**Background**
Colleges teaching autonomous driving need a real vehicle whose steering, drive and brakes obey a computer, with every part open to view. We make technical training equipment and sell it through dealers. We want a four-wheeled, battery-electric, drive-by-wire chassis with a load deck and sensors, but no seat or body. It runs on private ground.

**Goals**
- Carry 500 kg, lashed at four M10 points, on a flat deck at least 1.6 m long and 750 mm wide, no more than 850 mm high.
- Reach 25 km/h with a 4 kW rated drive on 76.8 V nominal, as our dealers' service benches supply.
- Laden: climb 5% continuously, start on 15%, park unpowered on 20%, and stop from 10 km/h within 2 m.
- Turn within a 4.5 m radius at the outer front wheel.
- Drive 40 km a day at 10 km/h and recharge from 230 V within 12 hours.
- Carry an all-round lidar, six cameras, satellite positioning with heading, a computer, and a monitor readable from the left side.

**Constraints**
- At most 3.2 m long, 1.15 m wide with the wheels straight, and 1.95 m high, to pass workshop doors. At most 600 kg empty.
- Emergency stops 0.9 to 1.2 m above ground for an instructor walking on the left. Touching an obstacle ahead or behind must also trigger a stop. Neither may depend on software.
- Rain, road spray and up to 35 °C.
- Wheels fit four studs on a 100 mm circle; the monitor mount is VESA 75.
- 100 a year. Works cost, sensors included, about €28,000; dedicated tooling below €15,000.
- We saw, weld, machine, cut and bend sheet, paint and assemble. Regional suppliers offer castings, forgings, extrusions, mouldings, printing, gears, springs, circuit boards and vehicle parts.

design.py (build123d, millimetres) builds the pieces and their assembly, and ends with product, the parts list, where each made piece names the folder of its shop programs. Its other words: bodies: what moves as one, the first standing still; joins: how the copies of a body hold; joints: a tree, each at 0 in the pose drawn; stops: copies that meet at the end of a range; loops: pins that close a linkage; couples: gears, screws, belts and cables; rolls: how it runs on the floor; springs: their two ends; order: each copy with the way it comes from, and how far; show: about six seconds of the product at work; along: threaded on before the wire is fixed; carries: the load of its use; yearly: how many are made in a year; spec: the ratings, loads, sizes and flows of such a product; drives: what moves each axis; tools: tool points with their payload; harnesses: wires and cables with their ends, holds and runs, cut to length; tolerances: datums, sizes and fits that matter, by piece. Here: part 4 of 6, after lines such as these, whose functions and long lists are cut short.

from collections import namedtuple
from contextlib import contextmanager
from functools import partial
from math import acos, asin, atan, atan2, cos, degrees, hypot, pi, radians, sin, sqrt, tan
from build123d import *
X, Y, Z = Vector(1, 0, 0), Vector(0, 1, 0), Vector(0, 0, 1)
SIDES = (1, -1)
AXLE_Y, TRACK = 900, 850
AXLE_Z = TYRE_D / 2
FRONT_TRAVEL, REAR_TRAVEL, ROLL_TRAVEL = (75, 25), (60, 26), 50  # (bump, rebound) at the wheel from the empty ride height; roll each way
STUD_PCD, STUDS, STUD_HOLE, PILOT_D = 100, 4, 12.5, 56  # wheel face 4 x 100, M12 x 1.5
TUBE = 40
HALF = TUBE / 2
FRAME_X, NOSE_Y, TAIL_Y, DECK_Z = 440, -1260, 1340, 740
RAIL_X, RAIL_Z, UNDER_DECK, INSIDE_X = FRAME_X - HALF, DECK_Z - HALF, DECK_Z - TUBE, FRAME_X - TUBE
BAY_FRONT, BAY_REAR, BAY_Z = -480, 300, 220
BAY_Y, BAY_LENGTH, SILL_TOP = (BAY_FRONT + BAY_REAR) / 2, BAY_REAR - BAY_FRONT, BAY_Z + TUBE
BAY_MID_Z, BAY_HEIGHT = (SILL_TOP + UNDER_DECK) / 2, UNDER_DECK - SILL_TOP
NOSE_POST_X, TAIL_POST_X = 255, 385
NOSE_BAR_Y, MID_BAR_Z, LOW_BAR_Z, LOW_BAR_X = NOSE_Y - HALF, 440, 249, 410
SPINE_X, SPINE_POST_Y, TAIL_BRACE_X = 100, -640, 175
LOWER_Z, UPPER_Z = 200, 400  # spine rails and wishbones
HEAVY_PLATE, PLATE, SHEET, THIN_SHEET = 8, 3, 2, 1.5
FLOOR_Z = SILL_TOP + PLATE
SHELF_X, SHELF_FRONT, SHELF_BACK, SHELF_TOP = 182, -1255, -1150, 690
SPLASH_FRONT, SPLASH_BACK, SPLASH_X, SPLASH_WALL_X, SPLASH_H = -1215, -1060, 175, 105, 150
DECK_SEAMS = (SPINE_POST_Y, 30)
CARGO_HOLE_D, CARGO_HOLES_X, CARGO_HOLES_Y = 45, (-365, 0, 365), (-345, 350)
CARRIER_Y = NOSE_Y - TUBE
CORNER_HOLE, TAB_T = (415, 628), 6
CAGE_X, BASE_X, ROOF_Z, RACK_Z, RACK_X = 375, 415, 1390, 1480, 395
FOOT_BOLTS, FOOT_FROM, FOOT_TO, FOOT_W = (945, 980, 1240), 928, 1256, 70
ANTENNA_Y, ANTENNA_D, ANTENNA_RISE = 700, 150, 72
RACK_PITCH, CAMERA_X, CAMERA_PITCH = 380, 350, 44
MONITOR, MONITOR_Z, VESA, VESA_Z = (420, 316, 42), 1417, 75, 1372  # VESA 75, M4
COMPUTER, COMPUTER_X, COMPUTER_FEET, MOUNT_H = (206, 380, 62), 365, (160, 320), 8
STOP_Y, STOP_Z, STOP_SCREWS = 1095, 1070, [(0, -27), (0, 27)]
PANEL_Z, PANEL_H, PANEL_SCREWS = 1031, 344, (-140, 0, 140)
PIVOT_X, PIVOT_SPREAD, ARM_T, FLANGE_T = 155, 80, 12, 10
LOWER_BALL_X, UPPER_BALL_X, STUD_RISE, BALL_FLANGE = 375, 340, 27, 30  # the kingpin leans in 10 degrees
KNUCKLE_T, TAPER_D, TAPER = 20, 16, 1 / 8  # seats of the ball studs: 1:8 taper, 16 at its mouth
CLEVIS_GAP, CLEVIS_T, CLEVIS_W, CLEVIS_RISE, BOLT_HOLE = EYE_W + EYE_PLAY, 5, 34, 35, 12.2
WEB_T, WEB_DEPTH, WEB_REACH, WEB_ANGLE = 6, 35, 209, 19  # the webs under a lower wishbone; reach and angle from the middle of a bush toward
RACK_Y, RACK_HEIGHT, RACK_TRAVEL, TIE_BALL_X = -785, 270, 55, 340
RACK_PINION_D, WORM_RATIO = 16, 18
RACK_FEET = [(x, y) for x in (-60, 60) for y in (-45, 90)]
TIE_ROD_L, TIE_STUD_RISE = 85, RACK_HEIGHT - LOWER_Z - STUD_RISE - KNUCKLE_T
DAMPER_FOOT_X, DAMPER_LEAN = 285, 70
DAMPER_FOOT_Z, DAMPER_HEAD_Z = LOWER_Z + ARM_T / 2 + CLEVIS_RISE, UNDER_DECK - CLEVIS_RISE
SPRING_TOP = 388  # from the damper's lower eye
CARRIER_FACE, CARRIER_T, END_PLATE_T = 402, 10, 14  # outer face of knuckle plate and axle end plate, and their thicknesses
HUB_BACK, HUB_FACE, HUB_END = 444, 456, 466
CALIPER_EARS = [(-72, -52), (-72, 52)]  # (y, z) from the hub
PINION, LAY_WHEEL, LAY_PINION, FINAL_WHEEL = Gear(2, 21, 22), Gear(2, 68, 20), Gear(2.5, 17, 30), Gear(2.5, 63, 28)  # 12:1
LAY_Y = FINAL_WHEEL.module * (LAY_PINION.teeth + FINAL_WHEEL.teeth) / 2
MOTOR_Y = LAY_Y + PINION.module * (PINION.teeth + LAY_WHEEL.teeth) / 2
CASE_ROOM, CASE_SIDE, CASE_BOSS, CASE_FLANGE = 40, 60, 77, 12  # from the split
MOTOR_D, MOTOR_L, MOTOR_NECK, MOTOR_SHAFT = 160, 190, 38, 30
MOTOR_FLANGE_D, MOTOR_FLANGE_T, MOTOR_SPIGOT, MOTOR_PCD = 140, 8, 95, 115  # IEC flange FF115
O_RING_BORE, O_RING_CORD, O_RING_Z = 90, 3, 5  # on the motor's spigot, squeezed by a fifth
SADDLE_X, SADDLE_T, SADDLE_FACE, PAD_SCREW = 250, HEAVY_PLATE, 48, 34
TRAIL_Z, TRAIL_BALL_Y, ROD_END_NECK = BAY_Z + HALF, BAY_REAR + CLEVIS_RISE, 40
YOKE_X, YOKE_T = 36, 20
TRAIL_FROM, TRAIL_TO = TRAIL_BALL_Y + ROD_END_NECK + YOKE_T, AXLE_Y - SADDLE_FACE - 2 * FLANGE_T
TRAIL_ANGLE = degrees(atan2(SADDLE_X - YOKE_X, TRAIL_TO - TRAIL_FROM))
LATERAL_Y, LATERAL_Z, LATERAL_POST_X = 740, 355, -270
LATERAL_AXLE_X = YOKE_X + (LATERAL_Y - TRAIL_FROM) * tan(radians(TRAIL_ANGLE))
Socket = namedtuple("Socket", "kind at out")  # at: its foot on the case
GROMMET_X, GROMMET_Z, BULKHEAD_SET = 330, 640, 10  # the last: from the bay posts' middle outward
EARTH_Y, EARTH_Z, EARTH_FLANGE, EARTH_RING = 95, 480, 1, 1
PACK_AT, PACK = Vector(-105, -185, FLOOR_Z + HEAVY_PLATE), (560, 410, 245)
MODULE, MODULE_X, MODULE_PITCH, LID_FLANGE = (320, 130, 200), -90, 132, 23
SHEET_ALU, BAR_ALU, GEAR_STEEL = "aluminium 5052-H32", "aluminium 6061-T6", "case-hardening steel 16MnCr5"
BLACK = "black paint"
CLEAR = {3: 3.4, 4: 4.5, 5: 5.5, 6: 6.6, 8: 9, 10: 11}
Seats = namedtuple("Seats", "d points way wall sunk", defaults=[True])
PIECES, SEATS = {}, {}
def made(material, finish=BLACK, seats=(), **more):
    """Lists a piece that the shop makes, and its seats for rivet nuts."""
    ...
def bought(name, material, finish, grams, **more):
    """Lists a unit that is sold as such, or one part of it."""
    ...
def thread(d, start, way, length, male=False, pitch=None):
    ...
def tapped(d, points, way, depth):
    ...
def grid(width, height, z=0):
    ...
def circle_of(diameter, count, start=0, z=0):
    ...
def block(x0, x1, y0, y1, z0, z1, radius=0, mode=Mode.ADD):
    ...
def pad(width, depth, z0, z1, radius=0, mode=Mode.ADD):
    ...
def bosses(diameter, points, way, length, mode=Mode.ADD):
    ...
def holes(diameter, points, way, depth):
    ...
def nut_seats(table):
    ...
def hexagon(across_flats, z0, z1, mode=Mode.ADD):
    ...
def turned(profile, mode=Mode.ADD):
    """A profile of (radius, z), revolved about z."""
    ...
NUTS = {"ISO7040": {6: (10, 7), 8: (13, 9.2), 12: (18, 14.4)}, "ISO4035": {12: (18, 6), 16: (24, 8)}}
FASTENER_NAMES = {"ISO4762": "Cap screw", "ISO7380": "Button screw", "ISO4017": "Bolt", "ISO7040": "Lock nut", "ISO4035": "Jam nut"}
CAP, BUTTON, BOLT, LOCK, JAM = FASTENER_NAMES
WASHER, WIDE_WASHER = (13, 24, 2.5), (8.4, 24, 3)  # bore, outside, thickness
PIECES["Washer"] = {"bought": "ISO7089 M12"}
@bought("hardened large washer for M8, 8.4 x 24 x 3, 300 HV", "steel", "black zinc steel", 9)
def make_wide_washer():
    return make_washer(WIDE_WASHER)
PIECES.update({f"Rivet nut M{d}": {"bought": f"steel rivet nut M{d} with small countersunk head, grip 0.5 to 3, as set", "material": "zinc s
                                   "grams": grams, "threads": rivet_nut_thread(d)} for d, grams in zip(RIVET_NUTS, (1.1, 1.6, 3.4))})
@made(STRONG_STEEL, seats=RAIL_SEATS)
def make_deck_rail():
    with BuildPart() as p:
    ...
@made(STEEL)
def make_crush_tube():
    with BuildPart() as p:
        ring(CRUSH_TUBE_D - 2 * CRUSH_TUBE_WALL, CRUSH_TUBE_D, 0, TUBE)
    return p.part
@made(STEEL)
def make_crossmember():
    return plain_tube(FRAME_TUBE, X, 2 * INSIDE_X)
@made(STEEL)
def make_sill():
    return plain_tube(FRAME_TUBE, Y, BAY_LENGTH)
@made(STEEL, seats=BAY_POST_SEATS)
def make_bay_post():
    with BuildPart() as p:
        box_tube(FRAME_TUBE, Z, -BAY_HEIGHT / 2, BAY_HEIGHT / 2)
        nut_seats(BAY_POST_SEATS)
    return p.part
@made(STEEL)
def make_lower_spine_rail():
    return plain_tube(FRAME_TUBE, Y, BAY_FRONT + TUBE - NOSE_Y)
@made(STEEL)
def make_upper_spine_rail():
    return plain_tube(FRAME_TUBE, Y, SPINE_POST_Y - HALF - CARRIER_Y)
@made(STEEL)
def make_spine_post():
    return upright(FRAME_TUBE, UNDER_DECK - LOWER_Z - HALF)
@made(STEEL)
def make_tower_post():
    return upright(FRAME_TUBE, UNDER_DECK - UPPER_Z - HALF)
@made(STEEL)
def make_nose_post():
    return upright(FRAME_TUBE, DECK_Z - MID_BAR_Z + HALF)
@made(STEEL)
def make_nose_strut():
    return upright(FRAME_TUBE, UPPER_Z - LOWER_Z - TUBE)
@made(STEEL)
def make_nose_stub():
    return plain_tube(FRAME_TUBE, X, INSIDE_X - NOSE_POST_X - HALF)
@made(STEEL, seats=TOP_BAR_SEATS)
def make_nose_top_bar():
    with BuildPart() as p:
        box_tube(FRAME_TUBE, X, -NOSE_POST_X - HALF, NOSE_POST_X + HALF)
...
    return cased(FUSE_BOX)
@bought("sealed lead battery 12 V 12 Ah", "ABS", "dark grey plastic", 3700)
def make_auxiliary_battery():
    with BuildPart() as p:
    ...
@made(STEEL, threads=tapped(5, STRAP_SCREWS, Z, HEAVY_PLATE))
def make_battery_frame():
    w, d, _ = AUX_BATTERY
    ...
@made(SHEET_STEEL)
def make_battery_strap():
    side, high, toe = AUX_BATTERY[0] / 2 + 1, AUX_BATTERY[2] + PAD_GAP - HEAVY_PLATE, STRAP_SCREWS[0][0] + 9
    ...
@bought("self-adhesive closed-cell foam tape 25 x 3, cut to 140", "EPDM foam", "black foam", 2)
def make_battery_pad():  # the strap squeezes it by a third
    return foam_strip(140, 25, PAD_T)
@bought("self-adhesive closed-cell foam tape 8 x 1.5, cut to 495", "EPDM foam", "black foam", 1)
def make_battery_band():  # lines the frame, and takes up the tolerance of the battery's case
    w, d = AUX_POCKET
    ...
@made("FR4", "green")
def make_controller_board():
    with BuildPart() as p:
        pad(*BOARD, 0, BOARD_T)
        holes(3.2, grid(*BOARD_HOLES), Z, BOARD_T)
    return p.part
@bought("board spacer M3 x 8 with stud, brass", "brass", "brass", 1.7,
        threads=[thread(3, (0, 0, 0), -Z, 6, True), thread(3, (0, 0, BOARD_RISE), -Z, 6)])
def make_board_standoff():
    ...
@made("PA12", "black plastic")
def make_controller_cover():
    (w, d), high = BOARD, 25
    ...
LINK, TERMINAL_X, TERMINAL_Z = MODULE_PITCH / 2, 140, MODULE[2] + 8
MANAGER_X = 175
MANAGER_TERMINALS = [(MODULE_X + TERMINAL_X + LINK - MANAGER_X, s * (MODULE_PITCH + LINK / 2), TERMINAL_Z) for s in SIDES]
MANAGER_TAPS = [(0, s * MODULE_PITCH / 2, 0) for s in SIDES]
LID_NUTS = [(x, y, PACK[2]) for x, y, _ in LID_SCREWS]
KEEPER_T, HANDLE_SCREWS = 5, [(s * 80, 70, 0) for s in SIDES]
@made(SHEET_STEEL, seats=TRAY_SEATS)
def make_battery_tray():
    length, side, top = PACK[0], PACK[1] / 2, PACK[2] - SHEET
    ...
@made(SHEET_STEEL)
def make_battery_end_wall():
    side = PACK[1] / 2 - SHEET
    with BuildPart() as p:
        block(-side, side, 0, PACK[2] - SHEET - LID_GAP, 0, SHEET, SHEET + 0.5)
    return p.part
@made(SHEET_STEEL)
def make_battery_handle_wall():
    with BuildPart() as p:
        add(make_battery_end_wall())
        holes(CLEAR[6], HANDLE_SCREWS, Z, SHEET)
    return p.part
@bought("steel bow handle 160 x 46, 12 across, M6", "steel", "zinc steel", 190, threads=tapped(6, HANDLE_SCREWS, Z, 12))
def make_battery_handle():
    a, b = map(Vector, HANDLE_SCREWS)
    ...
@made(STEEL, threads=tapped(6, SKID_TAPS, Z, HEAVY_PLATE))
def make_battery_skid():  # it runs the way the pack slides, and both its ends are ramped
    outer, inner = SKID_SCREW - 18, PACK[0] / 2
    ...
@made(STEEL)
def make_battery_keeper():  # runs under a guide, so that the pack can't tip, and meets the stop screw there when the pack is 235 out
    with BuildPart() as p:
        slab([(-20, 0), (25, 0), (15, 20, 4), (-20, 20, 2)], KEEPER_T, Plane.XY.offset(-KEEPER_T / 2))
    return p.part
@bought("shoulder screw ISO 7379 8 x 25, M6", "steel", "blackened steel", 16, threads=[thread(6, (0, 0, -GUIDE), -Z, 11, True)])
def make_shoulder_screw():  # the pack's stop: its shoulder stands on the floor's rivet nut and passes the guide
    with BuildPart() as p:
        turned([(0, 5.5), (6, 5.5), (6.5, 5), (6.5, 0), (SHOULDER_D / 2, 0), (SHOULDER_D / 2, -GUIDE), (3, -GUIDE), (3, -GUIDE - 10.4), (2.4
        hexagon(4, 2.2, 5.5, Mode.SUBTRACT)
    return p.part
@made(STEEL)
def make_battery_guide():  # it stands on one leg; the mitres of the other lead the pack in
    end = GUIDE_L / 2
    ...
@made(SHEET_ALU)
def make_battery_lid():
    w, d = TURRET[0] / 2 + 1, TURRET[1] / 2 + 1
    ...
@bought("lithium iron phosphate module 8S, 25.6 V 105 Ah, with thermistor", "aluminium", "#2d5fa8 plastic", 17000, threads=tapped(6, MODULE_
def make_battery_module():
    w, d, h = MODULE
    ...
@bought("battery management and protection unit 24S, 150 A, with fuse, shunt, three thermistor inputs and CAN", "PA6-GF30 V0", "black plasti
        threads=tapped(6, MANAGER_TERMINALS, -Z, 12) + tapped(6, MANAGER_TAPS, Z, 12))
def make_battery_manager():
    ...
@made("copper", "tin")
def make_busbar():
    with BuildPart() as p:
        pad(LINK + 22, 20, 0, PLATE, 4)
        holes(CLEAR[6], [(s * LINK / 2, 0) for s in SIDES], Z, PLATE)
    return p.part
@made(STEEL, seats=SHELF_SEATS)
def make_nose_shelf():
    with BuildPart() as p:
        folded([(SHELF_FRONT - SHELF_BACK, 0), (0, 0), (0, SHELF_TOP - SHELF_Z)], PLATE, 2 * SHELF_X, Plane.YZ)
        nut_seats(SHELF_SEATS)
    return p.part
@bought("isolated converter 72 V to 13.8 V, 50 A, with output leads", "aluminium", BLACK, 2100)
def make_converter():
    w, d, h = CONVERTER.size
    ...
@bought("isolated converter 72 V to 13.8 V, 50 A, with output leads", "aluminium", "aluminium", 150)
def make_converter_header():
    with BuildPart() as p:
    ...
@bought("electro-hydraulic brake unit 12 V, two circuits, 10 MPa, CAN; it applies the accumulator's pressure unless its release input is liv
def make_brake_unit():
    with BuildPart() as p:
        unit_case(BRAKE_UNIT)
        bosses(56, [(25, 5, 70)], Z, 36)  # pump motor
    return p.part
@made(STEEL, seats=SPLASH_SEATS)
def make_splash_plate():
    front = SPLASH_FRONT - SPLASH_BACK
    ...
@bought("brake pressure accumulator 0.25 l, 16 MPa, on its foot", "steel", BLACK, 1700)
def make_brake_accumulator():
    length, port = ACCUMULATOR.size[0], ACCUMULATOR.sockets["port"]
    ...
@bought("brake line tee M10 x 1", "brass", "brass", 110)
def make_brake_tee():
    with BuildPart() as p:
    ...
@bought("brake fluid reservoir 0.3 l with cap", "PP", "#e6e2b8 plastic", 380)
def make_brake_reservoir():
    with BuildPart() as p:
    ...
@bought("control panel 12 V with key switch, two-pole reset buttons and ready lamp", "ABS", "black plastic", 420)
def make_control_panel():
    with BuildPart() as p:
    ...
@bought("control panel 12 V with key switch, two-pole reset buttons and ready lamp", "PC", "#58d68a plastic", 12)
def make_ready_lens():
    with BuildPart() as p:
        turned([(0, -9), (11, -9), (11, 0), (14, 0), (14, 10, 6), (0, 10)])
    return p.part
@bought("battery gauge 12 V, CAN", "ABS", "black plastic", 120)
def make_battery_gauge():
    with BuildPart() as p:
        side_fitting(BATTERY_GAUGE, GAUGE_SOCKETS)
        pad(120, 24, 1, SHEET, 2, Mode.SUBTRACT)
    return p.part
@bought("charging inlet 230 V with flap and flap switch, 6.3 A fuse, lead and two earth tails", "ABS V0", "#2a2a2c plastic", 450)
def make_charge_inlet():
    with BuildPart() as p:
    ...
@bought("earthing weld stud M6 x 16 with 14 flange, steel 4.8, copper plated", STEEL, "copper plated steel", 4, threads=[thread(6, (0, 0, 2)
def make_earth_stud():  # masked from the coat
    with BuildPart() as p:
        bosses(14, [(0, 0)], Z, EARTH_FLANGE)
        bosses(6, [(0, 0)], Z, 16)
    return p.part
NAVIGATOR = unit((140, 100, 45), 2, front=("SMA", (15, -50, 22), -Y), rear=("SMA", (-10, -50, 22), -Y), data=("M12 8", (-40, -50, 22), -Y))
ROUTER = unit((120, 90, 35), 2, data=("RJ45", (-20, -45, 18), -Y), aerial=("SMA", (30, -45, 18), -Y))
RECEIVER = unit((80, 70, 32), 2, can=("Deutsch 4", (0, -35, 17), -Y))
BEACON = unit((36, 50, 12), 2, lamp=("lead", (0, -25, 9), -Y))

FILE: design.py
PANEL_UNITS = {"Navigation unit": (NAVIGATOR, (-150, 60)), "Router": (ROUTER, (55, 110)), "Radio receiver": (RECEIVER, (230, 90))}  # on its back
BEACON_AT = (216, -60)
PANEL_SEATS = [Seats(5, [Vector(*at, PLATE) + Vector(q) for u, at in PANEL_UNITS.values() for q in u.screws], -Z, PLATE),
               Seats(5, [Vector(BEACON_AT) + Vector(q) for q in BEACON.screws], Z, PLATE)]
PANEL_HOLES = [(s * CAGE_X, z) for s in SIDES for z in PANEL_SCREWS]
SPARE_HOLES = [(-127, 10 + 48 * k) for k in range(4)]


@made(SHEET_ALU, seats=PANEL_SEATS)
def make_equipment_panel():
    with BuildPart() as p:
        pad(2 * (CAGE_X + SIDE_HALF) - 4, PANEL_H, 0, PLATE, 5)
        holes(CLEAR[4], PANEL_HOLES, Z, PLATE)
        holes(CLEAR[8], SPARE_HOLES, Z, PLATE)
        nut_seats(PANEL_SEATS)
    return p.part


@bought("dual-antenna satellite and inertial navigation unit, 24 V", "aluminium", "dark grey paint", 650)
def make_navigation_unit():
    return cased(NAVIGATOR)


@bought("mobile router, powered over Ethernet, with stub aerial", "steel", BLACK, 430)
def make_router():
    with BuildPart() as p:
        unit_case(ROUTER)
        bosses(14, [(0, 45, 18)], Y, 76)
        bosses(32, [(0, 116, 18)], Y, 20)
    return p.part


@bought("hand controller receiver 2.4 GHz, 12 V, CAN", "ABS", "black plastic", 130)
def make_radio_receiver():
    return cased(RECEIVER)


@bought("amber warning lamp with sounder, 12 V 3 W", "PC", "#b5561c plastic", 70)
def make_warning_lamp():
    with BuildPart() as p:
        unit_case(BEACON)
        turned([(0, 0), (17, 0), (17, 36, 14), (0, 36)])
    return p.part


STOP_BOX = "emergency stop station 72 x 76, 22 mm latching button, 40 mm head, 2 NC, brass inserts in its back"
STOP_BASE, STOP_LID, STOP_TRAVEL = 46, 80, 5
STOP_SOCKETS = {"contacts": Socket("lead", (0, -38, 22), -Y)}


@bought(STOP_BOX, "ABS", "black plastic", 110, threads=tapped(4, STOP_SCREWS, Z, 9))
def make_stop_box():
    with BuildPart() as p:
        pad(72, 76, 0, STOP_BASE, 6)
        pad(66, 70, 11, STOP_BASE, 3, Mode.SUBTRACT)
        pad(30, 40, 11, STOP_BASE - 4)  # contact blocks
        holes(4, STOP_SCREWS, Z, 9)
        sockets(STOP_SOCKETS)
    return p.part


@bought(STOP_BOX, "ABS", "white plastic", 55)
def make_stop_box_lid():
    with BuildPart() as p:
        pad(72, 76, STOP_BASE, STOP_LID, 6)
        fillet(p.edges().group_by(Axis.Z)[-1], 3)
        pad(66, 70, STOP_BASE, STOP_LID - 3, 3, Mode.SUBTRACT)
        bosses(30, [(0, 0, STOP_LID)], Z, 14)
        holes(22.1, [(0, 0, STOP_BASE)], Z, 60)
        holes(7, grid(54, 58, STOP_LID), -Z, 1.5)
    return p.part


@bought(STOP_BOX, "PA6", "red plastic", 16)
def make_stop_button():
    head = STOP_LID + 14 + STOP_TRAVEL
    with BuildPart() as p:
        turned([(0, STOP_LID - 6), (13, STOP_LID - 6), (13, STOP_LID - 3), (11, STOP_LID - 3), (11, head), (20, head), (20, head + 13, 5), (0, head + 17)])
    return p.part


CAMERA_SOCKETS = {"video": Socket("SMA", (-16, 10, 32), -X)}


@bought("global-shutter camera, GMSL, powered over its coax", "aluminium", "black plastic", 90)
def make_camera():
    with BuildPart() as p:
        pad(54, 38, 0, SHEET, 3)
        pad(32, 38, 0, 48, 3)
        bosses(22, [(16, 0, 34)], X, 1.5)
        holes(16, [(17.5, 0, 34)], -X, 1)
        holes(CLEAR[4], [(s * CAMERA_PITCH / 2, 0) for s in SIDES], Z, SHEET)
        sockets(CAMERA_SOCKETS)
    return p.part


BROW_CAMERA_SOCKETS = {"video": Socket("SMA", (0, 0, -36), -Z)}


@bought("flush fisheye camera, GMSL, powered over its coax", "aluminium", "black plastic", 45)
def make_brow_camera():
    with BuildPart() as p:
        pad(56, 30, 0, SHEET, 8)
        turned([(0, -36), (9.5, -36), (9.5, 0), (14, 0), (14, 12, 8), (0, 14)])
        holes(CLEAR[4], [(s * CAMERA_PITCH / 2, 0) for s in SIDES], Z, SHEET)
        sockets(BROW_CAMERA_SOCKETS)
    return p.part


LIDAR_SOCKETS = {"data": Socket("lead", (0, 50, 10), Y)}
QUARTER = dict(d=6.35, pitch=1.27)  # 1/4-20 UNC

@bought("16-channel lidar, 360 x 30 degrees, 103 x 72, powered over its data lead", "aluminium", "#27434a paint", 830, threads=[thread(start=(0, 0, 0), way=Z, length=8, **QUARTER)])
def make_lidar():
    with BuildPart() as p:
        turned([(0, 0), (51.5, 0), (51.5, 19), (50, 19), (50, 57), (51.5, 57), (51.5, 72, 5), (0, 72)])
        holes(QUARTER["d"], [(0, 0)], Z, 8)
        sockets(LIDAR_SOCKETS)
    return p.part


@bought("hexagon screw 1/4-20 UNC x 3/8", "steel", "zinc steel", 5, threads=[thread(start=(0, 0, 0), way=-Z, length=9.5, male=True, **QUARTER)])
def make_lidar_screw():
    with BuildPart() as p:
        hexagon(11.1, 0, 4)
        bosses(QUARTER["d"], [(0, 0)], -Z, 9.5)
    return p.part


ANTENNA_SOCKETS = {"coax": Socket("SMA", (40, 0, 8), -Z)}


@bought("satellite survey antenna 150, 5/8-11 socket", "ASA", "white plastic", 380, threads=[thread(SURVEY_D, (0, 0, 0), Z, SURVEY_L + 2, False, SURVEY_PITCH)])
def make_antenna():
    r = ANTENNA_D / 2
    with BuildPart() as p:
        with BuildSketch(Plane.XZ):
            with BuildLine():
                Polyline((0, 40), (0, 0), (18, 0), (22, 8), (r - 6, 8), (r, 12), (r, 16))
                RadiusArc((r, 16), (0, 40), -130)
            make_face()
        revolve()
        holes(SURVEY_D, [(0, 0)], Z, SURVEY_L + 2)
        sockets(ANTENNA_SOCKETS)
    return p.part


AERIAL_SOCKETS = {"coax": Socket("lead", (0, 22, 9), Y)}


@bought("mobile network fin aerial with magnet foot and lead", "ferrite magnet", "dark grey paint", 18)
def make_aerial_magnet():
    with BuildPart() as p:
        bosses(40, [(0, 0)], Z, 3)
    return p.part


@bought("mobile network fin aerial with magnet foot and lead", "ASA", "grey plastic", 90)
def make_fin_aerial():
    with BuildPart() as p:
        pad(44, 44, 0.5, 18, 8)
        holes(40, [(0, 0)], Z, 3)
        with BuildSketch(Plane.XY.offset(18)):
            RectangleRounded(44, 44, 8)
        with BuildSketch(Plane.XY.offset(74)):
            with Locations((10, 12)):
                RectangleRounded(14, 18, 5)
        loft()
        sockets(AERIAL_SOCKETS)
    return p.part


MONITOR_HUMP = 35
MONITOR_SOCKETS = {"video": Socket("HDMI", (-25, -60, 20), -Y), "power": Socket("barrel", (25, -60, 20), -Y)}


@bought("19 inch industrial monitor, 24 V, VESA 75", "steel", "black plastic", 4300, threads=tapped(4, grid(VESA, VESA), Z, 10))
def make_monitor():
    (w, h, d), rise = MONITOR, MONITOR_Z - VESA_Z
    face = MONITOR_HUMP + d
    with BuildPart() as p:
        block(-w / 2, w / 2, rise - h / 2, rise + h / 2, MONITOR_HUMP, face, 5)
        block(-90, 90, -60, 110, 0, MONITOR_HUMP, 10)
        block(16 - w / 2, w / 2 - 16, rise - h / 2 + 18, rise + h / 2 - 14, face - 2, face, mode=Mode.SUBTRACT)
        holes(4, grid(VESA, VESA), Z, 10)
        sockets(MONITOR_SOCKETS)
    return p.part


COMPUTER_BACK = COMPUTER[1] / 2
COMPUTER_SOCKETS = {**{f"video{k}": Socket("SMA", (-80 + 22 * k, COMPUTER_BACK, 44), Y) for k in range(6)}, "lidar": Socket("M12 8", (70, COMPUTER_BACK, 44), Y),
                    "power": Socket("Deutsch 4", (-80, COMPUTER_BACK, 15), Y), "can": Socket("Deutsch 4", (-40, COMPUTER_BACK, 15), Y),
                    "navigation": Socket("M12 8", (10, COMPUTER_BACK, 15), Y), "router": Socket("RJ45", (50, COMPUTER_BACK, 15), Y),
                    "screen": Socket("HDMI", (-COMPUTER[0] / 2, -20, 35), -X), "screen_power": Socket("barrel", (-COMPUTER[0] / 2, 20, 35), -X)}


@bought("industrial computer with graphics card, 24 V 300 W, isolated CAN and ignition input, six GMSL inputs", "aluminium", "#1f2426 paint", 5600, threads=tapped(5, grid(*COMPUTER_FEET), Z, 10))
def make_computer():
    w, d, h = COMPUTER
    with BuildPart() as p:
        pad(w, d, 0, h, 4)
        with BuildSketch(Plane.XZ.offset(d / 2)):
            with Locations((8, 20)):
                with GridLocations(32, 1, 6, 1):
                    RectangleRounded(19, 11, 2)
        extrude(amount=-8, mode=Mode.SUBTRACT)  # front ports
        block(w / 2 - 1.5, w / 2, -d / 2, d / 2, h - 14, h - 11, mode=Mode.SUBTRACT)  # seam of the lid
        block(-w / 2, w / 2, -d / 2, 1.5 - d / 2, h - 25, h - 22, mode=Mode.SUBTRACT)
        block(4 - w / 2, w / 2 - 4, d / 2 - PLATE, d / 2, h, h + 10)  # the back plate stands proud
        block(w / 2 - 34, w / 2 - 28, 6 - d / 2, d / 2, h, h + 4)  # rib along the lid
        holes(5, grid(*COMPUTER_FEET), Z, 10)
        sockets(COMPUTER_SOCKETS)
    return p.part


@bought("rubber buffer 20 x 8, M5 stud and socket", "rubber", "black rubber", 9, threads=[thread(5, (0, 0, MOUNT_H), Z, 8, True), thread(5, (0, 0, 0), Z, 6)])
def make_rubber_mount():
    with BuildPart() as p:
        bosses(20, [(0, 0)], Z, MOUNT_H)
        bosses(5, [(0, 0, MOUNT_H)], Z, 8)
        holes(5, [(0, 0)], Z, 6)
    return p.part


# ---------------------------------------------------------------- Fitting: every copy with its place, body, joins and step

PLACES, PLACE_OF, BODIES, JOINS, ORDER = {}, {}, {"frame": []}, [], [[]]
JOINTS, LOOPS, COUPLES, SPRINGS, STOPS = [], [], [], [], []
SIDE_NAME, END_NAME = {1: "left", -1: "right"}, {1: "rear", -1: "front"}


def at(point, z=Z, x=None):
    return Location(Plane(Vector(point), x or (Y if abs(z.X) > 0.9 else (X - z * z.X)), z))


def spot(place, point):
    return (place * Pos(Vector(point))).position


def heading(place, way=Z):
    return spot(place, way) - place.position


def copy(piece, place, body="frame"):
    PLACES.setdefault(piece, []).append(place)
    name = f"{piece}-{len(PLACES[piece])}"
    PLACE_OF[name] = place
    BODIES.setdefault(body, []).append(name)
    return name


def step(names, way=Z, travel=80):
    """way is the side that the copies come from, or the moves that lead away from their place."""
    move = {"path": way} if isinstance(way, list) else {"from": way, "travel": travel}
    ORDER[-1].append({"put": list(names), **(move if ORDER[-1] else {})})
    return names


def put(piece, place, way=Z, travel=80, body="frame", **joins):
    """Places a copy in a step of its own; each further keyword is a kind of join, with the copies that it ties this one to."""
    name = copy(piece, place, body)
    step([name], way, travel)
    JOINS.extend([name, other, kind] for kind, others in joins.items() for other in others)
    return name


@contextmanager
def group(name, way=Z, travel=80):
    ORDER.append([])
    yield
    steps = ORDER.pop()
    ORDER[-1].append({"group": name, "steps": steps})
    step(["@" + name], way, travel)

def screws(standard, d, length, place, points, z=0, body="frame", way=Z, aside=None):
    """Screws at points of a placed piece, one by one, their heads bearing z further along way; aside: a further move out of a tight spot."""
    piece = f"{FASTENER_NAMES[standard]} M{d}x{length}"
    PIECES[piece] = {"bought": f"{standard} M{d}x{length}", **({"finish": "black zinc steel"} if standard == BUTTON else {})}
    out = heading(place, way)
    for q in points:
        put(piece, at(spot(place, Vector(q) + way * z), out), [out * (length + 4), aside] if aside else out, length + 4, body)


def nuts(standard, d, place, points, z=0, body="frame", way=Z, travel=18, onward=()):
    piece = f"{FASTENER_NAMES[standard]} M{d}"
    PIECES[piece] = {"bought": f"{standard} M{d}"}
    out = heading(place, way)
    for q in points:
        put(piece, at(spot(place, Vector(q) + way * z), out), [out * travel, *onward] if onward else out, travel, body)


CENTRE = [(0, 0)]


def pivot_bolt(point, head, body="frame", cheek=CLEVIS_T, aside=None, onward=()):
    piece, length = ("Pivot bolt", PIVOT_BOLT_L) if cheek == CLEVIS_T else ("Long pivot bolt", LONG_PIVOT_BOLT_L)
    clear = PIVOT_THREAD + 2
    put(piece, at(point + head * (CLEVIS_GAP / 2 + cheek), head), [head * (length + 4), aside] if aside else head, length + 4, body)
    put("Washer", at(point - head * (CLEVIS_GAP / 2 + cheek), -head), [head * -clear, *onward] if onward else -head, clear, body)
    nuts(LOCK, 12, at(point, -head), CENTRE, CLEVIS_GAP / 2 + cheek + WASHER[2], body, travel=PIVOT_THREAD)


def plug(piece, tube, point, way):
    put(piece, at(point, way), way, 20, press=[tube])


def set_rivet_nuts(host):
    place = PLACE_OF[host]
    for seats in SEATS[host.rpartition("-")[0]]:
        out, piece = heading(place, -seats.way), f"Rivet nut M{seats.d}" if seats.sunk else "Deck rivet nut"
        JOINS.extend([nut, host, "crimp"] for nut in step([copy(piece, at(spot(place, q), out)) for q in seats.points], out, 15))


def wishbone_pivots(s, z):
    return [(Vector(s * PIVOT_X, -AXLE_Y + e * PIVOT_SPREAD, z), Y * e) for e in SIDES]


def damper_ends(s, e):
    """Lower and upper eye of the damper on side s at end e."""
    if e < 0:
        return Vector(s * DAMPER_FOOT_X, -AXLE_Y, DAMPER_FOOT_Z), Vector(s * (DAMPER_FOOT_X - DAMPER_LEAN), -AXLE_Y, DAMPER_HEAD_Z)
    return Vector(s * SADDLE_X, AXLE_Y + DAMPER_LEAN, DAMPER_FOOT_Z), Vector(s * SADDLE_X, AXLE_Y, DAMPER_HEAD_Z)


TRAIL_BALL = Vector(0, TRAIL_BALL_Y, TRAIL_Z)
LATERAL_ENDS = Vector(LATERAL_POST_X, LATERAL_Y, LATERAL_Z), Vector(LATERAL_AXLE_X, LATERAL_Y, LATERAL_Z)
BAY_POST_Y = {-1: BAY_FRONT + HALF, 1: BAY_REAR - HALF}
LOW_BAR_Y = {-1: NOSE_BAR_Y, 1: TAIL_Y - HALF}
NAMED, BRIDGES = {}, {}  # copies that later steps and the harnesses refer to
MOTOR_LOOM_X, FEED_X, BAY_LOOM_X = -140, -100, 210
REAR_LOOM_X = 300  # between the damper's head and the tyre, which leans in as the axle rolls
DECK_BRIDGES = [*((s * GROMMET_X, y) for s in SIDES for y in (-AXLE_Y, SPINE_POST_Y)), *((x, y) for x in (REAR_LOOM_X, MOTOR_LOOM_X) for y in (LATERAL_Y, AXLE_Y)),
                *((x, DECK_SEAMS[1]) for x in (GROMMET_X, BAY_LOOM_X, FEED_X))]
BULKHEAD_AT = {e: at((0, BAY_POST_Y[e] + e * BULKHEAD_SET, BAY_MID_Z), Y * e, X * -e) for e in SIDES}


def weld_bridge(key, host, point, normal, along, onward=()):
    BRIDGES[key] = put("Tie bridge", at(point, along.cross(normal), along), [normal * 20, *onward] if onward else normal, 20, weld=[host])


def stick_mount(key, host, place):
    BRIDGES[key] = put("Tie mount", place, heading(place, Y), 20, glue=[host])


def weld_frame():  # MIG, in a jig
    sills = {1: put("Sill", at((RAIL_X, BAY_Y, TRAIL_Z)))}
    floor_bars = [put("Crossmember", at((0, y, TRAIL_Z)), weld=[sills[1]]) for y in (BAY_POST_Y[-1], BAY_Y, BAY_POST_Y[1])]
    sills[-1] = put("Sill", at((-RAIL_X, BAY_Y, TRAIL_Z)), -X, weld=floor_bars)
    put("Clevis", at(TRAIL_BALL, Y, Z), Y, weld=floor_bars[2:])
    posts = {(s, e): put("Bay post", at((s * RAIL_X, BAY_POST_Y[e], BAY_MID_Z), Z, X * s), weld=[sills[s]]) for s in SIDES for e in SIDES}
    floor = put("Bay floor", at((0, BAY_Y, SILL_TOP)), weld=[*floor_bars, *sills.values()])
    bulkheads = {e: put(piece, BULKHEAD_AT[e], weld=[bar, *(posts[s, e] for s in SIDES)]) for e, piece, bar in ((-1, "Bulkhead", floor_bars[0]), (1, "Rear bulkhead", floor_bars[2]))}
    for s in SIDES:
        put("Battery guide", at((PACK_AT.X + GUIDE_X, PACK_AT.Y + s * GUIDE_Y, FLOOR_Z + GUIDE), -Z, X * s), weld=[floor])
    NAMED["battery frame"] = put("Battery frame", at(AUX_AT + Z * FLOOR_Z), weld=[floor])
    lower = {s: put("Lower spine rail", at((s * SPINE_X, (NOSE_Y + BAY_FRONT + TUBE) / 2, LOWER_Z)), -Z, weld=floor_bars[:1]) for s in SIDES}
    struts = {s: put("Nose strut", at((s * SPINE_X, NOSE_Y + HALF, LOWER_Z + HALF)), weld=[lower[s]]) for s in SIDES}
    splash = put("Splash plate", at((0, SPLASH_BACK, LOWER_Z + HALF)), weld=lower.values())
    put("Rack plate", at((0, RACK_Y, LOWER_Z + HALF)), weld=lower.values())
    spine_posts = {s: put("Spine post", at((s * SPINE_X, SPINE_POST_Y, LOWER_Z + HALF)), weld=[lower[s]]) for s in SIDES}
    upper = {s: put("Upper spine rail", at((s * SPINE_X, (CARRIER_Y + SPINE_POST_Y - HALF) / 2, UPPER_Z)), weld=[struts[s], spine_posts[s]]) for s in SIDES}
    mid_bar = put("Nose mid bar", at((0, NOSE_BAR_Y, MID_BAR_Z)), weld=upper.values())
    nose_posts = {s: put("Nose post", at((s * NOSE_POST_X, NOSE_Y + HALF, MID_BAR_Z - HALF)), X * s, weld=[mid_bar]) for s in SIDES}
    towers = {s: put("Tower post", at((s * SPINE_X, -AXLE_Y, UPPER_Z + HALF)), weld=[upper[s]]) for s in SIDES}
    shelf = put("Nose shelf", at((0, SHELF_BACK, UPPER_Z + HALF)), weld=upper.values())
    for s in SIDES:
        for point, _ in wishbone_pivots(s, LOWER_Z):
            for k in SIDES:
                put("Pivot ear", at(point + Y * (k * (CLEVIS_GAP + HEAVY_PLATE) / 2), Y, X * s), X * s, weld=[lower[s]])
        for point, _ in wishbone_pivots(s, UPPER_Z):
            put("Clevis", at(point, X * s, Z), X * s, weld=[upper[s]])
    rails = {s: put("Deck rail", at((s * RAIL_X, 0, RAIL_Z)), weld=[posts[s, e] for e in SIDES]) for s in SIDES}
    for s in SIDES:  # welded in and dressed flush, so that the cage's bolts clamp solid steel
        JOINS.extend([tube, rails[s], "weld"] for tube in step([copy("Crush tube", at((s * RAIL_X, e * y, UNDER_DECK))) for y in FOOT_BOLTS for e in SIDES]))
        put("Bay header", at((s * (FRAME_X - HEADER_TUBE.w / 2), BAY_Y, UNDER_DECK - HEADER_TUBE.h / 2)), X * s, weld=[rails[s], *(posts[s, e] for e in SIDES)])
    NAMED["anchors"] = [put("Cargo anchor", at((s * CARGO_HOLES_X[-1], y, ANCHOR_Z - FLANGE_T), Z, X * s), weld=[rails[s]]) for s in SIDES for y in CARGO_HOLES_Y]
    props = {-AXLE_Y: towers.values(), SPINE_POST_Y: spine_posts.values(), **{BAY_POST_Y[e]: [bulkheads[e]] for e in SIDES}}
    bars = {y: put("Crossmember", at((0, y, RAIL_Z)), weld=[*rails.values(), *props.get(y, ())])
            for y in (-AXLE_Y, SPINE_POST_Y, BAY_POST_Y[-1], DECK_SEAMS[1], BAY_POST_Y[1], LATERAL_Y, AXLE_Y, LOW_BAR_Y[1])}
    top_bar = put("Nose top bar", at((0, NOSE_BAR_Y, RAIL_Z)), -Y, weld=nose_posts.values())
    tail_posts = [put("Tail post", at((s * TAIL_POST_X, LOW_BAR_Y[1], LOW_BAR_Z + HALF)), -Z, weld=[bars[LOW_BAR_Y[1]]]) for s in SIDES]
    low_bars = {e: put("Low bar", at((0, LOW_BAR_Y[e], LOW_BAR_Z)), Y * e, weld=on) for e, on in ((-1, struts.values()), (1, tail_posts))}
    for s in SIDES:
        put("Tail brace", at((s * TAIL_BRACE_X, BAY_REAR, TRAIL_Z), TAIL_BRACE.normalized(), X), X * -s, weld=[floor_bars[2], bars[AXLE_Y]])
    post = put("Lateral post", at(LATERAL_ENDS[0] + Z * CLEVIS_RISE), -Z, weld=[bars[LATERAL_Y]])
    put("Lateral brace", at((LATERAL_POST_X + HALF, LATERAL_Y, UNDER_DECK - BRACE_LEG), (X + Z).normalized(), Y), Y, weld=[post, bars[LATERAL_Y]])
    put("Clevis", at(LATERAL_ENDS[0], -Z), -Z, weld=[post])
    for s in SIDES:
        stub = put("Nose stub", at((s * (INSIDE_X + NOSE_POST_X + HALF) / 2, NOSE_Y + HALF, RAIL_Z)), weld=[rails[s], nose_posts[s]])
        put(f"{SIDE_NAME[s].title()} corner bracket", at((s * CORNER_HOLE[0], NOSE_Y, CORNER_HOLE[1])), -Y, weld=[rails[s], stub])
        put("Tail tab", at((s * FRAME_X, TAIL_Y + TAB_T * (s > 0), DECK_Z), Y * -s, X * s), Y, weld=[rails[s]])
        put("Clevis", at(damper_ends(s, -1)[1], -Z), -Z, weld=[bars[-AXLE_Y]])
        put("Clevis", at(damper_ends(s, 1)[1], -Z, Y), -Z, weld=[bars[AXLE_Y]])
    for x, y in DECK_BRIDGES:
        weld_bridge((x, y), bars[y], (x, y, UNDER_DECK), -Z, Y)
    for bar, y, x, along in zip(floor_bars, (BAY_POST_Y[-1], BAY_Y, BAY_POST_Y[1]), (50, 170, 110), (Y, Y, X)):
        weld_bridge(("floor", y), bar, (x, y, BAY_Z), -Z, along)
    for e in SIDES:
        weld_bridge(("bulkhead", e), bars[BAY_POST_Y[e]], (0, BAY_POST_Y[e] - e * BULKHEAD_SET, UNDER_DECK), -Z, X, [Y * (-e * 80), Z * 120])
    weld_bridge("nose", lower[1], (SPINE_X - HALF, NOSE_Y + 30, LOWER_Z), -X, Y)
    for s in SIDES:
        weld_bridge(("hose", s), upper[s], (s * (SPINE_X + HALF), SHELF_BACK - 30, UPPER_Z - 8), X * s, Y)
    NAMED["earth", "frame"] = put("Earth stud", at((INSIDE_X, BAY_POST_Y[1] - 6, EARTH_Z), -X), [X * -20, Y * -50, Z * 300], weld=[posts[1, 1]])
    for host in (*rails.values(), *posts.values(), *low_bars.values(), top_bar, mid_bar, floor, shelf, splash):  # once the frame is coated
        set_rivet_nuts(host)
    for s in SIDES:
        plug("Frame plug", nose_posts[s], (s * NOSE_POST_X, NOSE_Y + HALF, DECK_Z), Z)
        plug("Frame plug", lower[s], (s * SPINE_X, BAY_FRONT + TUBE, LOWER_Z), Y)
        plug("Frame plug", upper[s], (s * SPINE_X, CARRIER_Y, UPPER_Z), -Y)
        plug("Frame plug", lower[s], (s * SPINE_X, NOSE_Y, LOWER_Z), -Y)
        for tube, z in ((top_bar, RAIL_Z), (mid_bar, MID_BAR_Z)):
            plug("Frame plug", tube, (s * (NOSE_POST_X + HALF), NOSE_BAR_Y, z), X * s)
        for e in SIDES:
            plug("Frame plug", low_bars[e], (s * LOW_BAR_X, LOW_BAR_Y[e], LOW_BAR_Z), X * s)
    NAMED.update(deck_rails=rails, deck_bars=bars, nose_posts=nose_posts, spine_posts=spine_posts, upper=upper, lower=lower, low_bars=low_bars, tail_post=tail_posts[0])


def fit_steering():
    rack_at = at((0, RACK_Y, RACK_HEIGHT))
    motor_at = rack_at * at(WORM_AT - Y * 50, -Y)
    inner = {s: at((s * PIVOT_X, RACK_Y, RACK_HEIGHT), X * s) for s in SIDES}
    bellows = {s: copy("Rack bellows", rack_at * at((s * BELLOWS_FROM, 0, 0), X * s)) for s in SIDES}
    _, rack, pinion, _, rotor, *_ = step([
        copy("Steering housing", rack_at), copy("Steering rack", rack_at, "rack"), copy("Steering pinion", rack_at * Pos(PINION_AT), "steering pinion"),
        copy("Steering motor", motor_at), copy("Steering rotor", motor_at, "steering rotor"),
        *(copy("Inner tie joint", inner[s], f"{SIDE_NAME[s]} tie rod") for s in SIDES), *bellows.values()], [Z * 2, X * 450])
    screws(CAP, 8, 20, rack_at, RACK_FEET, RACK_FOOT + RACK_FOOT_T)
    JOINTS.extend([
        {"name": "steering", "type": "slide", "on": "frame", "moves": "rack", "at": rack_at.position, "axis": X, "range": [-RACK_TRAVEL, RACK_TRAVEL]},
        {"name": "steering pinion", "type": "hinge", "on": "frame", "moves": "steering pinion", "at": spot(rack_at, PINION_AT), "axis": Z},
        {"name": "steering motor", "type": "hinge", "on": "frame", "moves": "steering rotor", "at": motor_at.position, "axis": Y}])
    COUPLES.extend([{"follows": "steering pinion", "drive": "steering", "ratio": degrees(2 / RACK_PINION_D), "between": [pinion, rack], "unit": True},
                    {"follows": "steering motor", "drive": "steering pinion", "ratio": WORM_RATIO, "between": [rotor, pinion], "unit": True}])
    for s in SIDES:
        body, outer = f"{SIDE_NAME[s]} tie rod", at((s * TIE_BALL_X, RACK_Y, RACK_HEIGHT), -Z, X * s)
        SPRINGS.append({"copy": bellows[s], "from": ["frame", spot(rack_at, (s * BELLOWS_FROM, 0))], "to": ["rack", spot(rack_at, (s * BELLOWS_TO, 0))]})
        nuts(JAM, 12, inner[s], CENTRE, JOINT_NECK - NUTS[JAM][12][1], body, travel=40)
        put("Tie rod", inner[s] * Pos(Z * JOINT_NECK), X * s, 40, body)
        with group(f"{body} end", X * s, 40):
            step([copy("Tie rod end", outer, body), copy("Tie rod stud", outer, f"{SIDE_NAME[s]} knuckle")])
            nuts(JAM, 12, outer, CENTRE, JOINT_NECK - NUTS[JAM][12][1], body, -X, 40)
        JOINTS.append({"name": body, "type": "ball", "on": "rack", "moves": body, "at": inner[s].position, "axis": X * s, "range": {"tilt": [-26, 26], "lean": [-26, 26], "turn": [-10, 10]}})
        LOOPS.append({"between": [body, f"{SIDE_NAME[s]} knuckle"], "type": "ball", "at": outer.position, "axis": Z})


def fit_damper(s, e, carrier, way):
    name, kind = f"{SIDE_NAME[s]} {END_NAME[e]} damper", END_NAME[e].title()
    (foot, head), bolt, strut = damper_ends(s, e), X if e > 0 else Y, REAR_STRUT if e > 0 else FRONT_STRUT
    along, seat = (head - foot).normalized(), SPRING_TOP - strut.coil.fitted
    place = at(foot, along, bolt.cross(along))
    with group(name, way, 120):
        tube, rod, *_ = step([copy(f"{kind} damper body", place, name), copy(f"{kind} damper rod", place, name + " rod"), copy(f"{kind} spring aid", place, name + " rod"),
                              copy(f"{kind} damper ball", at(foot, bolt), carrier), copy(f"{kind} damper ball", at(head, bolt))])
        spring = put(f"{kind} spring", place * Pos(Z * seat), along, 280, name + " rod")
        put(f"{kind} spring seat", place * Pos(Z * SPRING_TOP), [along * -(SEAT_STEP + 0.5), heading(place, X) * 70], body=name + " rod")
    pivot_bolt(head, X * s if e > 0 else Y)
    JOINTS.extend([
        {"name": name + " eye", "on": "frame", "moves": name + " rod", "at": head, "axis": bolt,
         **({"type": "ball", "range": {"tilt": [-3, 3], "lean": [-3.5, 3.5], "turn": [-1.7, 1.8]}} if e > 0 else {"type": "hinge", "range": sorted((-0.5 * s, 2.5 * s))})},
        {"name": name, "type": "slide", "on": name + " rod", "moves": name, "at": foot + along * strut.tube, "axis": along, "range": [-strut.rebound, strut.bump]}])
    LOOPS.append({"between": [name, carrier], "at": foot, "axis": bolt, **({"type": "ball"} if e > 0 else {})})
    SPRINGS.append({"copy": spring, "from": [name, foot + along * seat], "to": [name + " rod", foot + along * SPRING_TOP]})
    return tube, rod


def build_wishbone(piece, s, z, ball_x, body, knuckle):
    """The ball's stud points toward the hub."""
    plate = put(piece, at((s * PIVOT_X, -AXLE_Y, z), Z, X * s), body=body)
    sleeves = [(put("Pivot sleeve", at(point, Y), X * -s, 30, body, weld=[plate]), point, out) for point, out in wishbone_pivots(s, z)]
    if z < AXLE_Z:
        # Tacked in the jig with the sleeves, then MIG welded with an unbroken 4 mm fillet on both sides and round the ends; the toes at the tips are ground smooth
        for sleeve, point, out in sleeves:
            along = X * (s * cos(radians(WEB_ANGLE))) - out * sin(radians(WEB_ANGLE))
            put("Wishbone web", at(point - Z * (ARM_T / 2), Z.cross(along), along), -Z, 30, body, weld=[plate, sleeve])
        put("Clevis", at(damper_ends(s, -1)[0]), body=body, weld=[plate])
    for sleeve, point, out in sleeves:
        shell, _ = step([copy("Bush shell", at(point, Y), body), copy("Bush core", at(point, Y))], out, 50)
        JOINS.append([shell, sleeve, "press"])
    ball = at((s * ball_x, -AXLE_Y, z), Z if z < AXLE_Z else -Z)
    step([copy("Ball joint housing", ball, body), copy("Ball joint stud", ball, knuckle)], -heading(ball), 70)
    screws(CAP, 8, 16, ball, ball_screws(0), ARM_T / 2 + 6, body, -Z)
    return ball


def corner_place(s, e):
    return at((s * CARRIER_FACE, e * AXLE_Y, AXLE_Z), X * s, Y)


def fit_wheel_end(s, e, carrier):
    place, out, wheel = corner_place(s, e), X * s, f"{SIDE_NAME[s]} {END_NAME[e]} wheel"
    plate, screw = (END_PLATE_T, 30) if e > 0 else (CARRIER_T, 25)
    with group(wheel + " bearing", out, 110):
        housing = put("Bearing housing", place, body=carrier)
        outer, inner = step([copy("Wheel bearing outer ring", place * Pos(Z * BEARING_Z), carrier), copy("Wheel bearing inner ring", place * Pos(Z * BEARING_Z), wheel)], out, 45)
        put("Circlip", place * Pos(Z * BEARING_TOP), out, 20, carrier)
        with group(wheel + " hub", out, 45):
            hub = put("Hub", place, body=wheel)
            studs = step([copy("Wheel stud", place * Pos(q), wheel) for q in circle_of(STUD_PCD, STUDS, 45, outboard(HUB_BACK))], -out, 50)
    JOINS.extend([[outer, housing, "press"], [inner, hub, "press"], *([stud, hub, "press"] for stud in studs)])
    screws(CAP, 8, screw, place, HOUSING_TAPS, plate, carrier, -Z, out * -20 if e > 0 else None)
    if e < 0:
        put("Bolt collar", place * Pos(Z * (BEARING_Z - BOLT_COLLAR_L)), -out, 30, wheel)
        put("Hub bolt", place * at(Z * (BEARING_Z - BOLT_COLLAR_L), -Z), -out, AXLE_BOLT_L + 10, wheel)
    put("Axle nut", place * Pos(Z * outboard(HUB_END)), out, 30, wheel)
    put("Brake disc", place, out, 90, wheel)
    NAMED["caliper", s, e] = put("Brake caliper", place, -Y, 70, carrier)
    screws(CAP, 10, screw, place, CALIPER_EARS, plate, carrier, -Z)
    JOINTS.append({"name": wheel, "type": "hinge", "on": carrier, "moves": wheel, "at": (s * TRACK / 2, e * AXLE_Y, AXLE_Z), "axis": X})


def fit_front_corner(s):
    side, swing = SIDE_NAME[s], [degrees(asin(lift / LOWER_ARM)) for lift in (-FRONT_TRAVEL[1], FRONT_TRAVEL[0])]
    lower, upper, knuckle = f"{side} lower wishbone", f"{side} upper wishbone", f"{side} knuckle"
    low_ball, top_ball = Vector(s * LOWER_BALL_X, -AXLE_Y, LOWER_Z), Vector(s * UPPER_BALL_X, -AXLE_Y, UPPER_Z)
    JOINTS.extend([
        {"name": f"{side} front travel", "type": "hinge", "on": "frame", "moves": lower, "at": (s * PIVOT_X, -AXLE_Y, LOWER_Z), "axis": Y * -s, "range": swing, "holds_by": "load"},
        {"name": f"{side} kingpin", "type": "ball", "on": lower, "moves": knuckle, "at": low_ball, "axis": (top_ball - low_ball).normalized(),
         "range": {"tilt": [-22, 22], "lean": [-22, 22], "turn": [-37, 37]}},
        {"name": upper, "type": "hinge", "on": "frame", "moves": upper, "at": (s * PIVOT_X, -AXLE_Y, UPPER_Z), "axis": Y * -s, "range": [-8.5, 25]}])
    LOOPS.append({"between": [upper, knuckle], "type": "ball", "at": top_ball, "axis": Z})
    between = fit_damper(s, -1, lower, X * s)
    STOPS.extend({"joint": f"{side} front travel", "at": end, "between": between} for end in swing)
    with group(lower, -Z, 70):
        ball = build_wishbone("Lower wishbone", s, LOWER_Z, LOWER_BALL_X, lower, knuckle)
        with group(knuckle, Z, 40):
            plate = put("Knuckle plate", at((min(s * KNUCKLE_BACK, s * CARRIER_FACE), -AXLE_Y, AXLE_Z), X), body=knuckle)
            put(f"{side.title()} steering arm", at(low_ball + Z * STUD_RISE), X * -s, 30, knuckle, weld=[plate])
            put("Knuckle ear", at(top_ball - Z * (STUD_RISE + KNUCKLE_T), Z, X * s), X * -s, 30, knuckle, weld=[plate])
            fit_wheel_end(s, -1, knuckle)
        nuts(LOCK, 12, ball, CENTRE, STUD_RISE + KNUCKLE_T, knuckle)
    for point, out in wishbone_pivots(s, LOWER_Z):
        pivot_bolt(point, out, cheek=HEAVY_PLATE)
    pivot_bolt(damper_ends(s, -1)[0], Y, lower, aside=Vector(0, 200, -100))
    nuts(LOCK, 12, at((s * TIE_BALL_X, RACK_Y, RACK_HEIGHT), -Z), CENTRE, TIE_STUD_RISE + KNUCKLE_T, knuckle)
    with group(upper, [Z * 78, X * (s * 380)]):
        ball = build_wishbone("Upper wishbone", s, UPPER_Z, UPPER_BALL_X, upper, knuckle)
    for point, out in wishbone_pivots(s, UPPER_Z):
        pivot_bolt(point, out, onward=[Z * -60, out * 170, X * (s * 400)])
    nuts(LOCK, 12, ball, CENTRE, STUD_RISE + KNUCKLE_T, knuckle)


AXLE = "rear axle"
CASE_AT = {s: at((0, AXLE_Y, AXLE_Z), X * s, Y) for s in SIDES}


def build_gear_case():
    place = CASE_AT[1]
    lay_at, motor_at = place * Pos(LAY_Y, 0), place * Pos(MOTOR_Y, 0, -CASE_SIDE)  # each pinion has an odd count, so a gap faces its wheel's tooth
    brake_at = motor_at * Pos(Z * -MOTOR_L)
    taper_at = {s: CASE_AT[s] * at(Z * DIFF_END, -Z) for s in SIDES}
    roller_at = {s: CASE_AT[s] * Pos(LAY_Y, 0, CASE_ROOM) for s in SIDES}

    def case_half(s):
        case = put(f"{SIDE_NAME[s].title()} gear case", CASE_AT[s], body=AXLE)
        put("Taper bearing outer ring", taper_at[s], X * -s, 70, AXLE, press=[case])
        put("Layshaft bearing outer ring", roller_at[s], X * -s, 70, AXLE, press=[case])
        put("Shaft seal", CASE_AT[s] * at(Z * (CASE_BOSS - PILOT_DEPTH - 0.7), -Z), X * s, 20, AXLE, press=[case])
        return case

    right = case_half(-1)
    with group("gear train", X, 70):
        with group("layshaft"):
            shaft = put("Layshaft", lay_at, body="layshaft")
            wheel = put("Lay wheel", lay_at * Pos(Z * LAY_WHEEL_Z), -X, 60, "layshaft")
            put("Lay spacer", lay_at * Pos(Z * (LAY_SHIM - CASE_ROOM)), -X, 30, "layshaft")
            put("Layshaft shim", lay_at * Pos(Z * -CASE_ROOM), -X, 30, "layshaft")
            for s in SIDES:
                put("Layshaft bearing inner ring", roller_at[s], X * s, 25, "layshaft", press=[shaft])
        with group("differential", -Y, 40):
            carrier, *gears = step([copy("Differential carrier", place, "differential"),
                                    *(copy(f"{SIDE_NAME[s].title()} side gear", CASE_AT[s], f"{SIDE_NAME[s]} rear wheel") for s in SIDES)])
            crown = put("Final wheel", place * Pos(Z * CROWN_Z), X, 60, "differential")
            screws(CAP, 8, 30, place, CROWN_SCREWS, CROWN_Z - CROWN_SINK[1], "differential")
            for s in SIDES:
                put("Differential shim", CASE_AT[s] * Pos(Z * (CASE_ROOM - DIFF_SHIM)), X * s, 30, "differential")
                put("Taper bearing inner ring", taper_at[s], X * s, 30, "differential", press=[carrier])
    dowels = step([copy("Dowel", place * Pos(x, y, -10), AXLE) for x, y in CASE_DOWELS], X, 20)
    with group("left case half", X, 70):  # on a bead of anaerobic flange sealant, inside the screws and dowels
        left = case_half(1)
    JOINS.extend([dowel, right, "press"] for dowel in dowels)
    screws(CAP, 6, 25, place, CASE_SCREWS, CASE_FLANGE, AXLE)
    for piece, port in zip(("Breather", "Drain plug"), OIL_PORTS):
        put(piece, place * Pos(port), X, 20, AXLE)
    with group("motor", -X, 70):
        *_, brake, lever = step([copy("Motor stator", motor_at, AXLE), copy("Motor rotor", motor_at, "motor rotor"), copy("Motor terminal lid", motor_at * at(TERMINAL_BOX_AT, Y), AXLE),
                                 copy("Parking brake", brake_at, AXLE), copy("Release lever", brake_at * Pos(Z * -BRAKE_L), "release lever")])
        put("Motor seal", motor_at * Pos(Z * O_RING_Z), X, 50, AXLE)
        pinion = put("Motor pinion", motor_at * Pos(Z * (PINION_SEAT - PINION.width / 2)), X, 30, "motor rotor")
        put("End washer", motor_at * Pos(Z * (PINION_SEAT + PINION.width / 2)), X, 15, "motor rotor")
        screws(CAP, 6, 16, motor_at, CENTRE, PINION_SEAT + PINION.width / 2 + 3, "motor rotor")
        bracket = motor_at * at(BRACKET_AT, X, -Z)
        put("Loom bracket", bracket, Y, 20, AXLE)
        screws(BUTTON, 5, 16, bracket, BRACKET_SCREWS, TAB_T, AXLE)
    for point in MOTOR_SCREWS:  # from outside, by the motor's neck, so that it comes off with the case shut
        screws(BOLT, 8, 20, motor_at, [point], MOTOR_FLANGE_T, AXLE, -Z, heading(motor_at, point))
    JOINTS.extend({"name": name, "type": "hinge", "on": AXLE, "moves": body, "at": (0, AXLE_Y + y, AXLE_Z), "axis": X}
                  for name, body, y in (("drive", "differential", 0), ("layshaft", "layshaft", LAY_Y), ("drive motor", "motor rotor", MOTOR_Y)))
    JOINTS.append({"name": "brake release", "type": "hinge", "on": AXLE, "moves": "release lever", "at": PLACE_OF[lever].position, "axis": X,
                   "range": [0, RELEASE_SWING], "holds_by": [lever, brake]})
    STOPS.extend({"joint": "brake release", "at": end, "between": [lever, brake]} for end in (0, RELEASE_SWING))
    COUPLES.extend([{"follows": "layshaft", "drive": "drive", "ratio": -FINAL_WHEEL.teeth / LAY_PINION.teeth, "between": [shaft, crown]},
                    {"follows": "drive motor", "drive": "layshaft", "ratio": -LAY_WHEEL.teeth / PINION.teeth, "between": [pinion, wheel]},
                    *({"follows": f"{SIDE_NAME[s]} rear wheel", "drive": "drive", "ratio": 1, "between": [gear, carrier], "unit": True} for s, gear in zip(SIDES, gears))])


def fit_axle_half(s):
    place, out, wheel = CASE_AT[s], X * s, f"{SIDE_NAME[s]} rear wheel"
    with group(f"{SIDE_NAME[s]} axle tube", out, 30):
        tube = NAMED["axle tube", s] = put("Axle tube", place * Pos(Z * AXLE_TUBE_FROM), body=AXLE)
        cheeks = [put("Saddle cheek", at((s * SADDLE_X + x, AXLE_Y, AXLE_Z), X), X * k, 220, AXLE, weld=[tube]) for k, x in ((1, CLEVIS_GAP / 2), (-1, -CLEVIS_GAP / 2 - SADDLE_T))]
        put("Saddle face", at((s * SADDLE_X, AXLE_Y - SADDLE_FACE, TRAIL_Z), -Y), -Y, 30, AXLE, weld=cheeks)
        put("Axle flange", place * at(Z * (CASE_BOSS + FLANGE_T), -Z), -out, 30, AXLE, weld=[tube])
        put("Axle end plate", place * Pos(Z * END_PLATE_BACK), out, 30, AXLE, weld=[tube])
    screws(CAP, 8, 25, place, AXLE_TAPS, FLANGE_T, AXLE)
    with group(f"{SIDE_NAME[s]} half shaft", out, 400):
        put("Half shaft", place, body=wheel)
        put("Thrust collar", place * Pos(Z * SHAFT_SHOULDER), out, 100, wheel)
    fit_wheel_end(s, 1, AXLE)


def fit_rod_end(name, point, shank, bolt, body, ball_body, neck):
    with group(name, -shank, 40):
        place = at(point, shank, bolt.cross(shank))
        step([copy("Rod end body", place, body), copy("Rod end ball", at(point, bolt), ball_body)])
        nuts(JAM, 16, place, CENTRE, neck - NUTS[JAM][16][1], body, travel=40)


def fit_rear_axle():
    (bump, rebound), roll = (degrees(lift / (AXLE_Y - TRAIL_BALL_Y)) for lift in REAR_TRAVEL), degrees(2 * ROLL_TRAVEL / TRACK)
    JOINTS.append({"name": AXLE, "type": "ball", "on": "frame", "moves": AXLE, "at": TRAIL_BALL, "axis": X,
                   "range": {"turn": [-rebound, bump], "lean": [-roll, roll], "tilt": [-3, 3]}})  # tilt: the yaw that the lateral rod gives it
    for s in SIDES:
        fit_damper(s, 1, AXLE, Y)
    with group(AXLE, -Z, 200):
        build_gear_case()
        for s in SIDES:
            fit_axle_half(s)
        pads = {s: at((s * SADDLE_X, TRAIL_TO + FLANGE_T, TRAIL_Z), -Y) for s in SIDES}
        with group("trailing arms", -Y, 40):
            yoke = put("Trailing arm yoke", at((0, TRAIL_FROM - YOKE_T / 2, TRAIL_Z)), body=AXLE)
            for s in SIDES:
                along = Vector(s * sin(radians(TRAIL_ANGLE)), cos(radians(TRAIL_ANGLE)))
                arm = NAMED["trailing arm", s] = put("Trailing arm", at((s * YOKE_X, TRAIL_FROM, TRAIL_Z), along, Z * s), body=AXLE, weld=[yoke])
                put("Trailing arm pad", pads[s], Y, 30, AXLE, weld=[arm])
            riser = put("Lateral riser", at((LATERAL_AXLE_X, LATERAL_Y, TRAIL_Z + HALF)), body=AXLE, weld=[NAMED["trailing arm", 1]])
            put("Clevis", at(LATERAL_ENDS[1]), body=AXLE, weld=[riser])
            eye_plate = put("Axle eye", at(TRAIL_BALL - X * (YOKE_T / 2), X), -Y, 30, AXLE, weld=[yoke])
            shell, _ = step([copy("Axle bush shell", at(TRAIL_BALL, X), AXLE), copy("Axle bush ball", at(TRAIL_BALL, X))], X, 40)
            JOINS.append([shell, eye_plate, "press"])
            put("Brake tee", PLACE_OF[yoke] * Pos(Z * -YOKE_H / 2), -Z, 30, AXLE)
            screws(CAP, 6, 25, PLACE_OF[yoke], TEE_TAPS, 16, AXLE, -Z)
        for s in SIDES:
            screws(CAP, 10, 20, pads[s], PAD_SCREWS, FLANGE_T, AXLE)
    pivot_bolt(TRAIL_BALL, X)
    neck = ((LATERAL_ENDS[1] - LATERAL_ENDS[0]).length - LATERAL_L) / 2
    with group("lateral rod", X, 560):
        put("Lateral rod", at(LATERAL_ENDS[0] + X * neck, X), body="lateral rod")
        fit_rod_end("lateral rod's frame end", LATERAL_ENDS[0], X, Y, "lateral rod", "frame", neck)
        fit_rod_end("lateral rod's axle end", LATERAL_ENDS[1], -X, Y, "lateral rod", AXLE, neck)
    for point, body in zip(LATERAL_ENDS, ("frame", AXLE)):
        pivot_bolt(point, -Y, body)
    JOINTS.append({"name": "lateral rod", "type": "ball", "on": "frame", "moves": "lateral rod", "at": LATERAL_ENDS[0], "axis": X,
                   "range": {"tilt": [-2.8, 2.8], "lean": [-7.2, 7.2], "turn": [-8, 8]}})
    LOOPS.append({"between": ["lateral rod", AXLE], "type": "ball", "at": LATERAL_ENDS[1], "axis": Y})
    for s in SIDES:
        pivot_bolt(damper_ends(s, 1)[0], X * s, AXLE, SADDLE_T)


def fit_unit(piece, u, place, way=None, travel=40):
    name = put(piece, place, way or heading(place), travel)
    screws(BUTTON, 5, 16, place, u.screws, PLATE)
    return name

def build_battery():
    place = at(PACK_AT)
    tray = put("Battery tray", place)
    walls = {s: place * at((s * (PACK[0] / 2 - 1 - SHEET), 0, SHEET), X * s, Y * s) for s in SIDES}
    for s, wall in zip(SIDES, ("Battery end wall", "Battery handle wall")):
        put(wall, walls[s], X * s, 20, weld=[tray])
        put("Battery keeper", place * at((PACK[0] / 2 - 40, s * PACK[1] / 2, GUIDE - PLATE - HEAVY_PLATE - 1 - KEEPER_T / 2), Z * s), Y * s, 20, weld=[tray])
    for y in MODULE_YS:
        put("Battery skid", place * Pos(0, y, -HEAVY_PLATE), -Z, 20, weld=[tray])
    set_rivet_nuts(tray)
    put("Battery handle", walls[-1] * Pos(Z * SHEET), -X, 20)
    screws(BUTTON, 6, 12, walls[-1], HANDLE_SCREWS, way=-Z)
    modules = [place * Pos(MODULE_X, y, SHEET) for y in MODULE_YS]
    for module in modules:
        put("Battery module", module, Z, 260)
        screws(CAP, 6, 16, module, [(s * LUG_X, 0) for s in SIDES], LUG_H)
    manager = place * Pos(MANAGER_X, 0, SHEET)
    put("Battery manager", manager, Z, 260)
    screws(BUTTON, 6, 12, manager, MANAGER_TAPS, SHEET, way=-Z)
    x, z = MODULE_X + TERMINAL_X, SHEET + TERMINAL_Z
    for bar in [*(at((x, s * LINK, z), Z, Y) for s in SIDES), *(at((x + LINK / 2, y, z)) for _, y, _ in MANAGER_TERMINALS)]:
        put("Busbar", place * bar, Z, 50)
        screws(CAP, 6, 12, place * bar, [(s * LINK / 2, 0) for s in SIDES], PLATE)
    put("Battery lid", place * Pos(Z * PACK[2]))
    screws(BUTTON, 4, 12, place, LID_NUTS, SHEET)
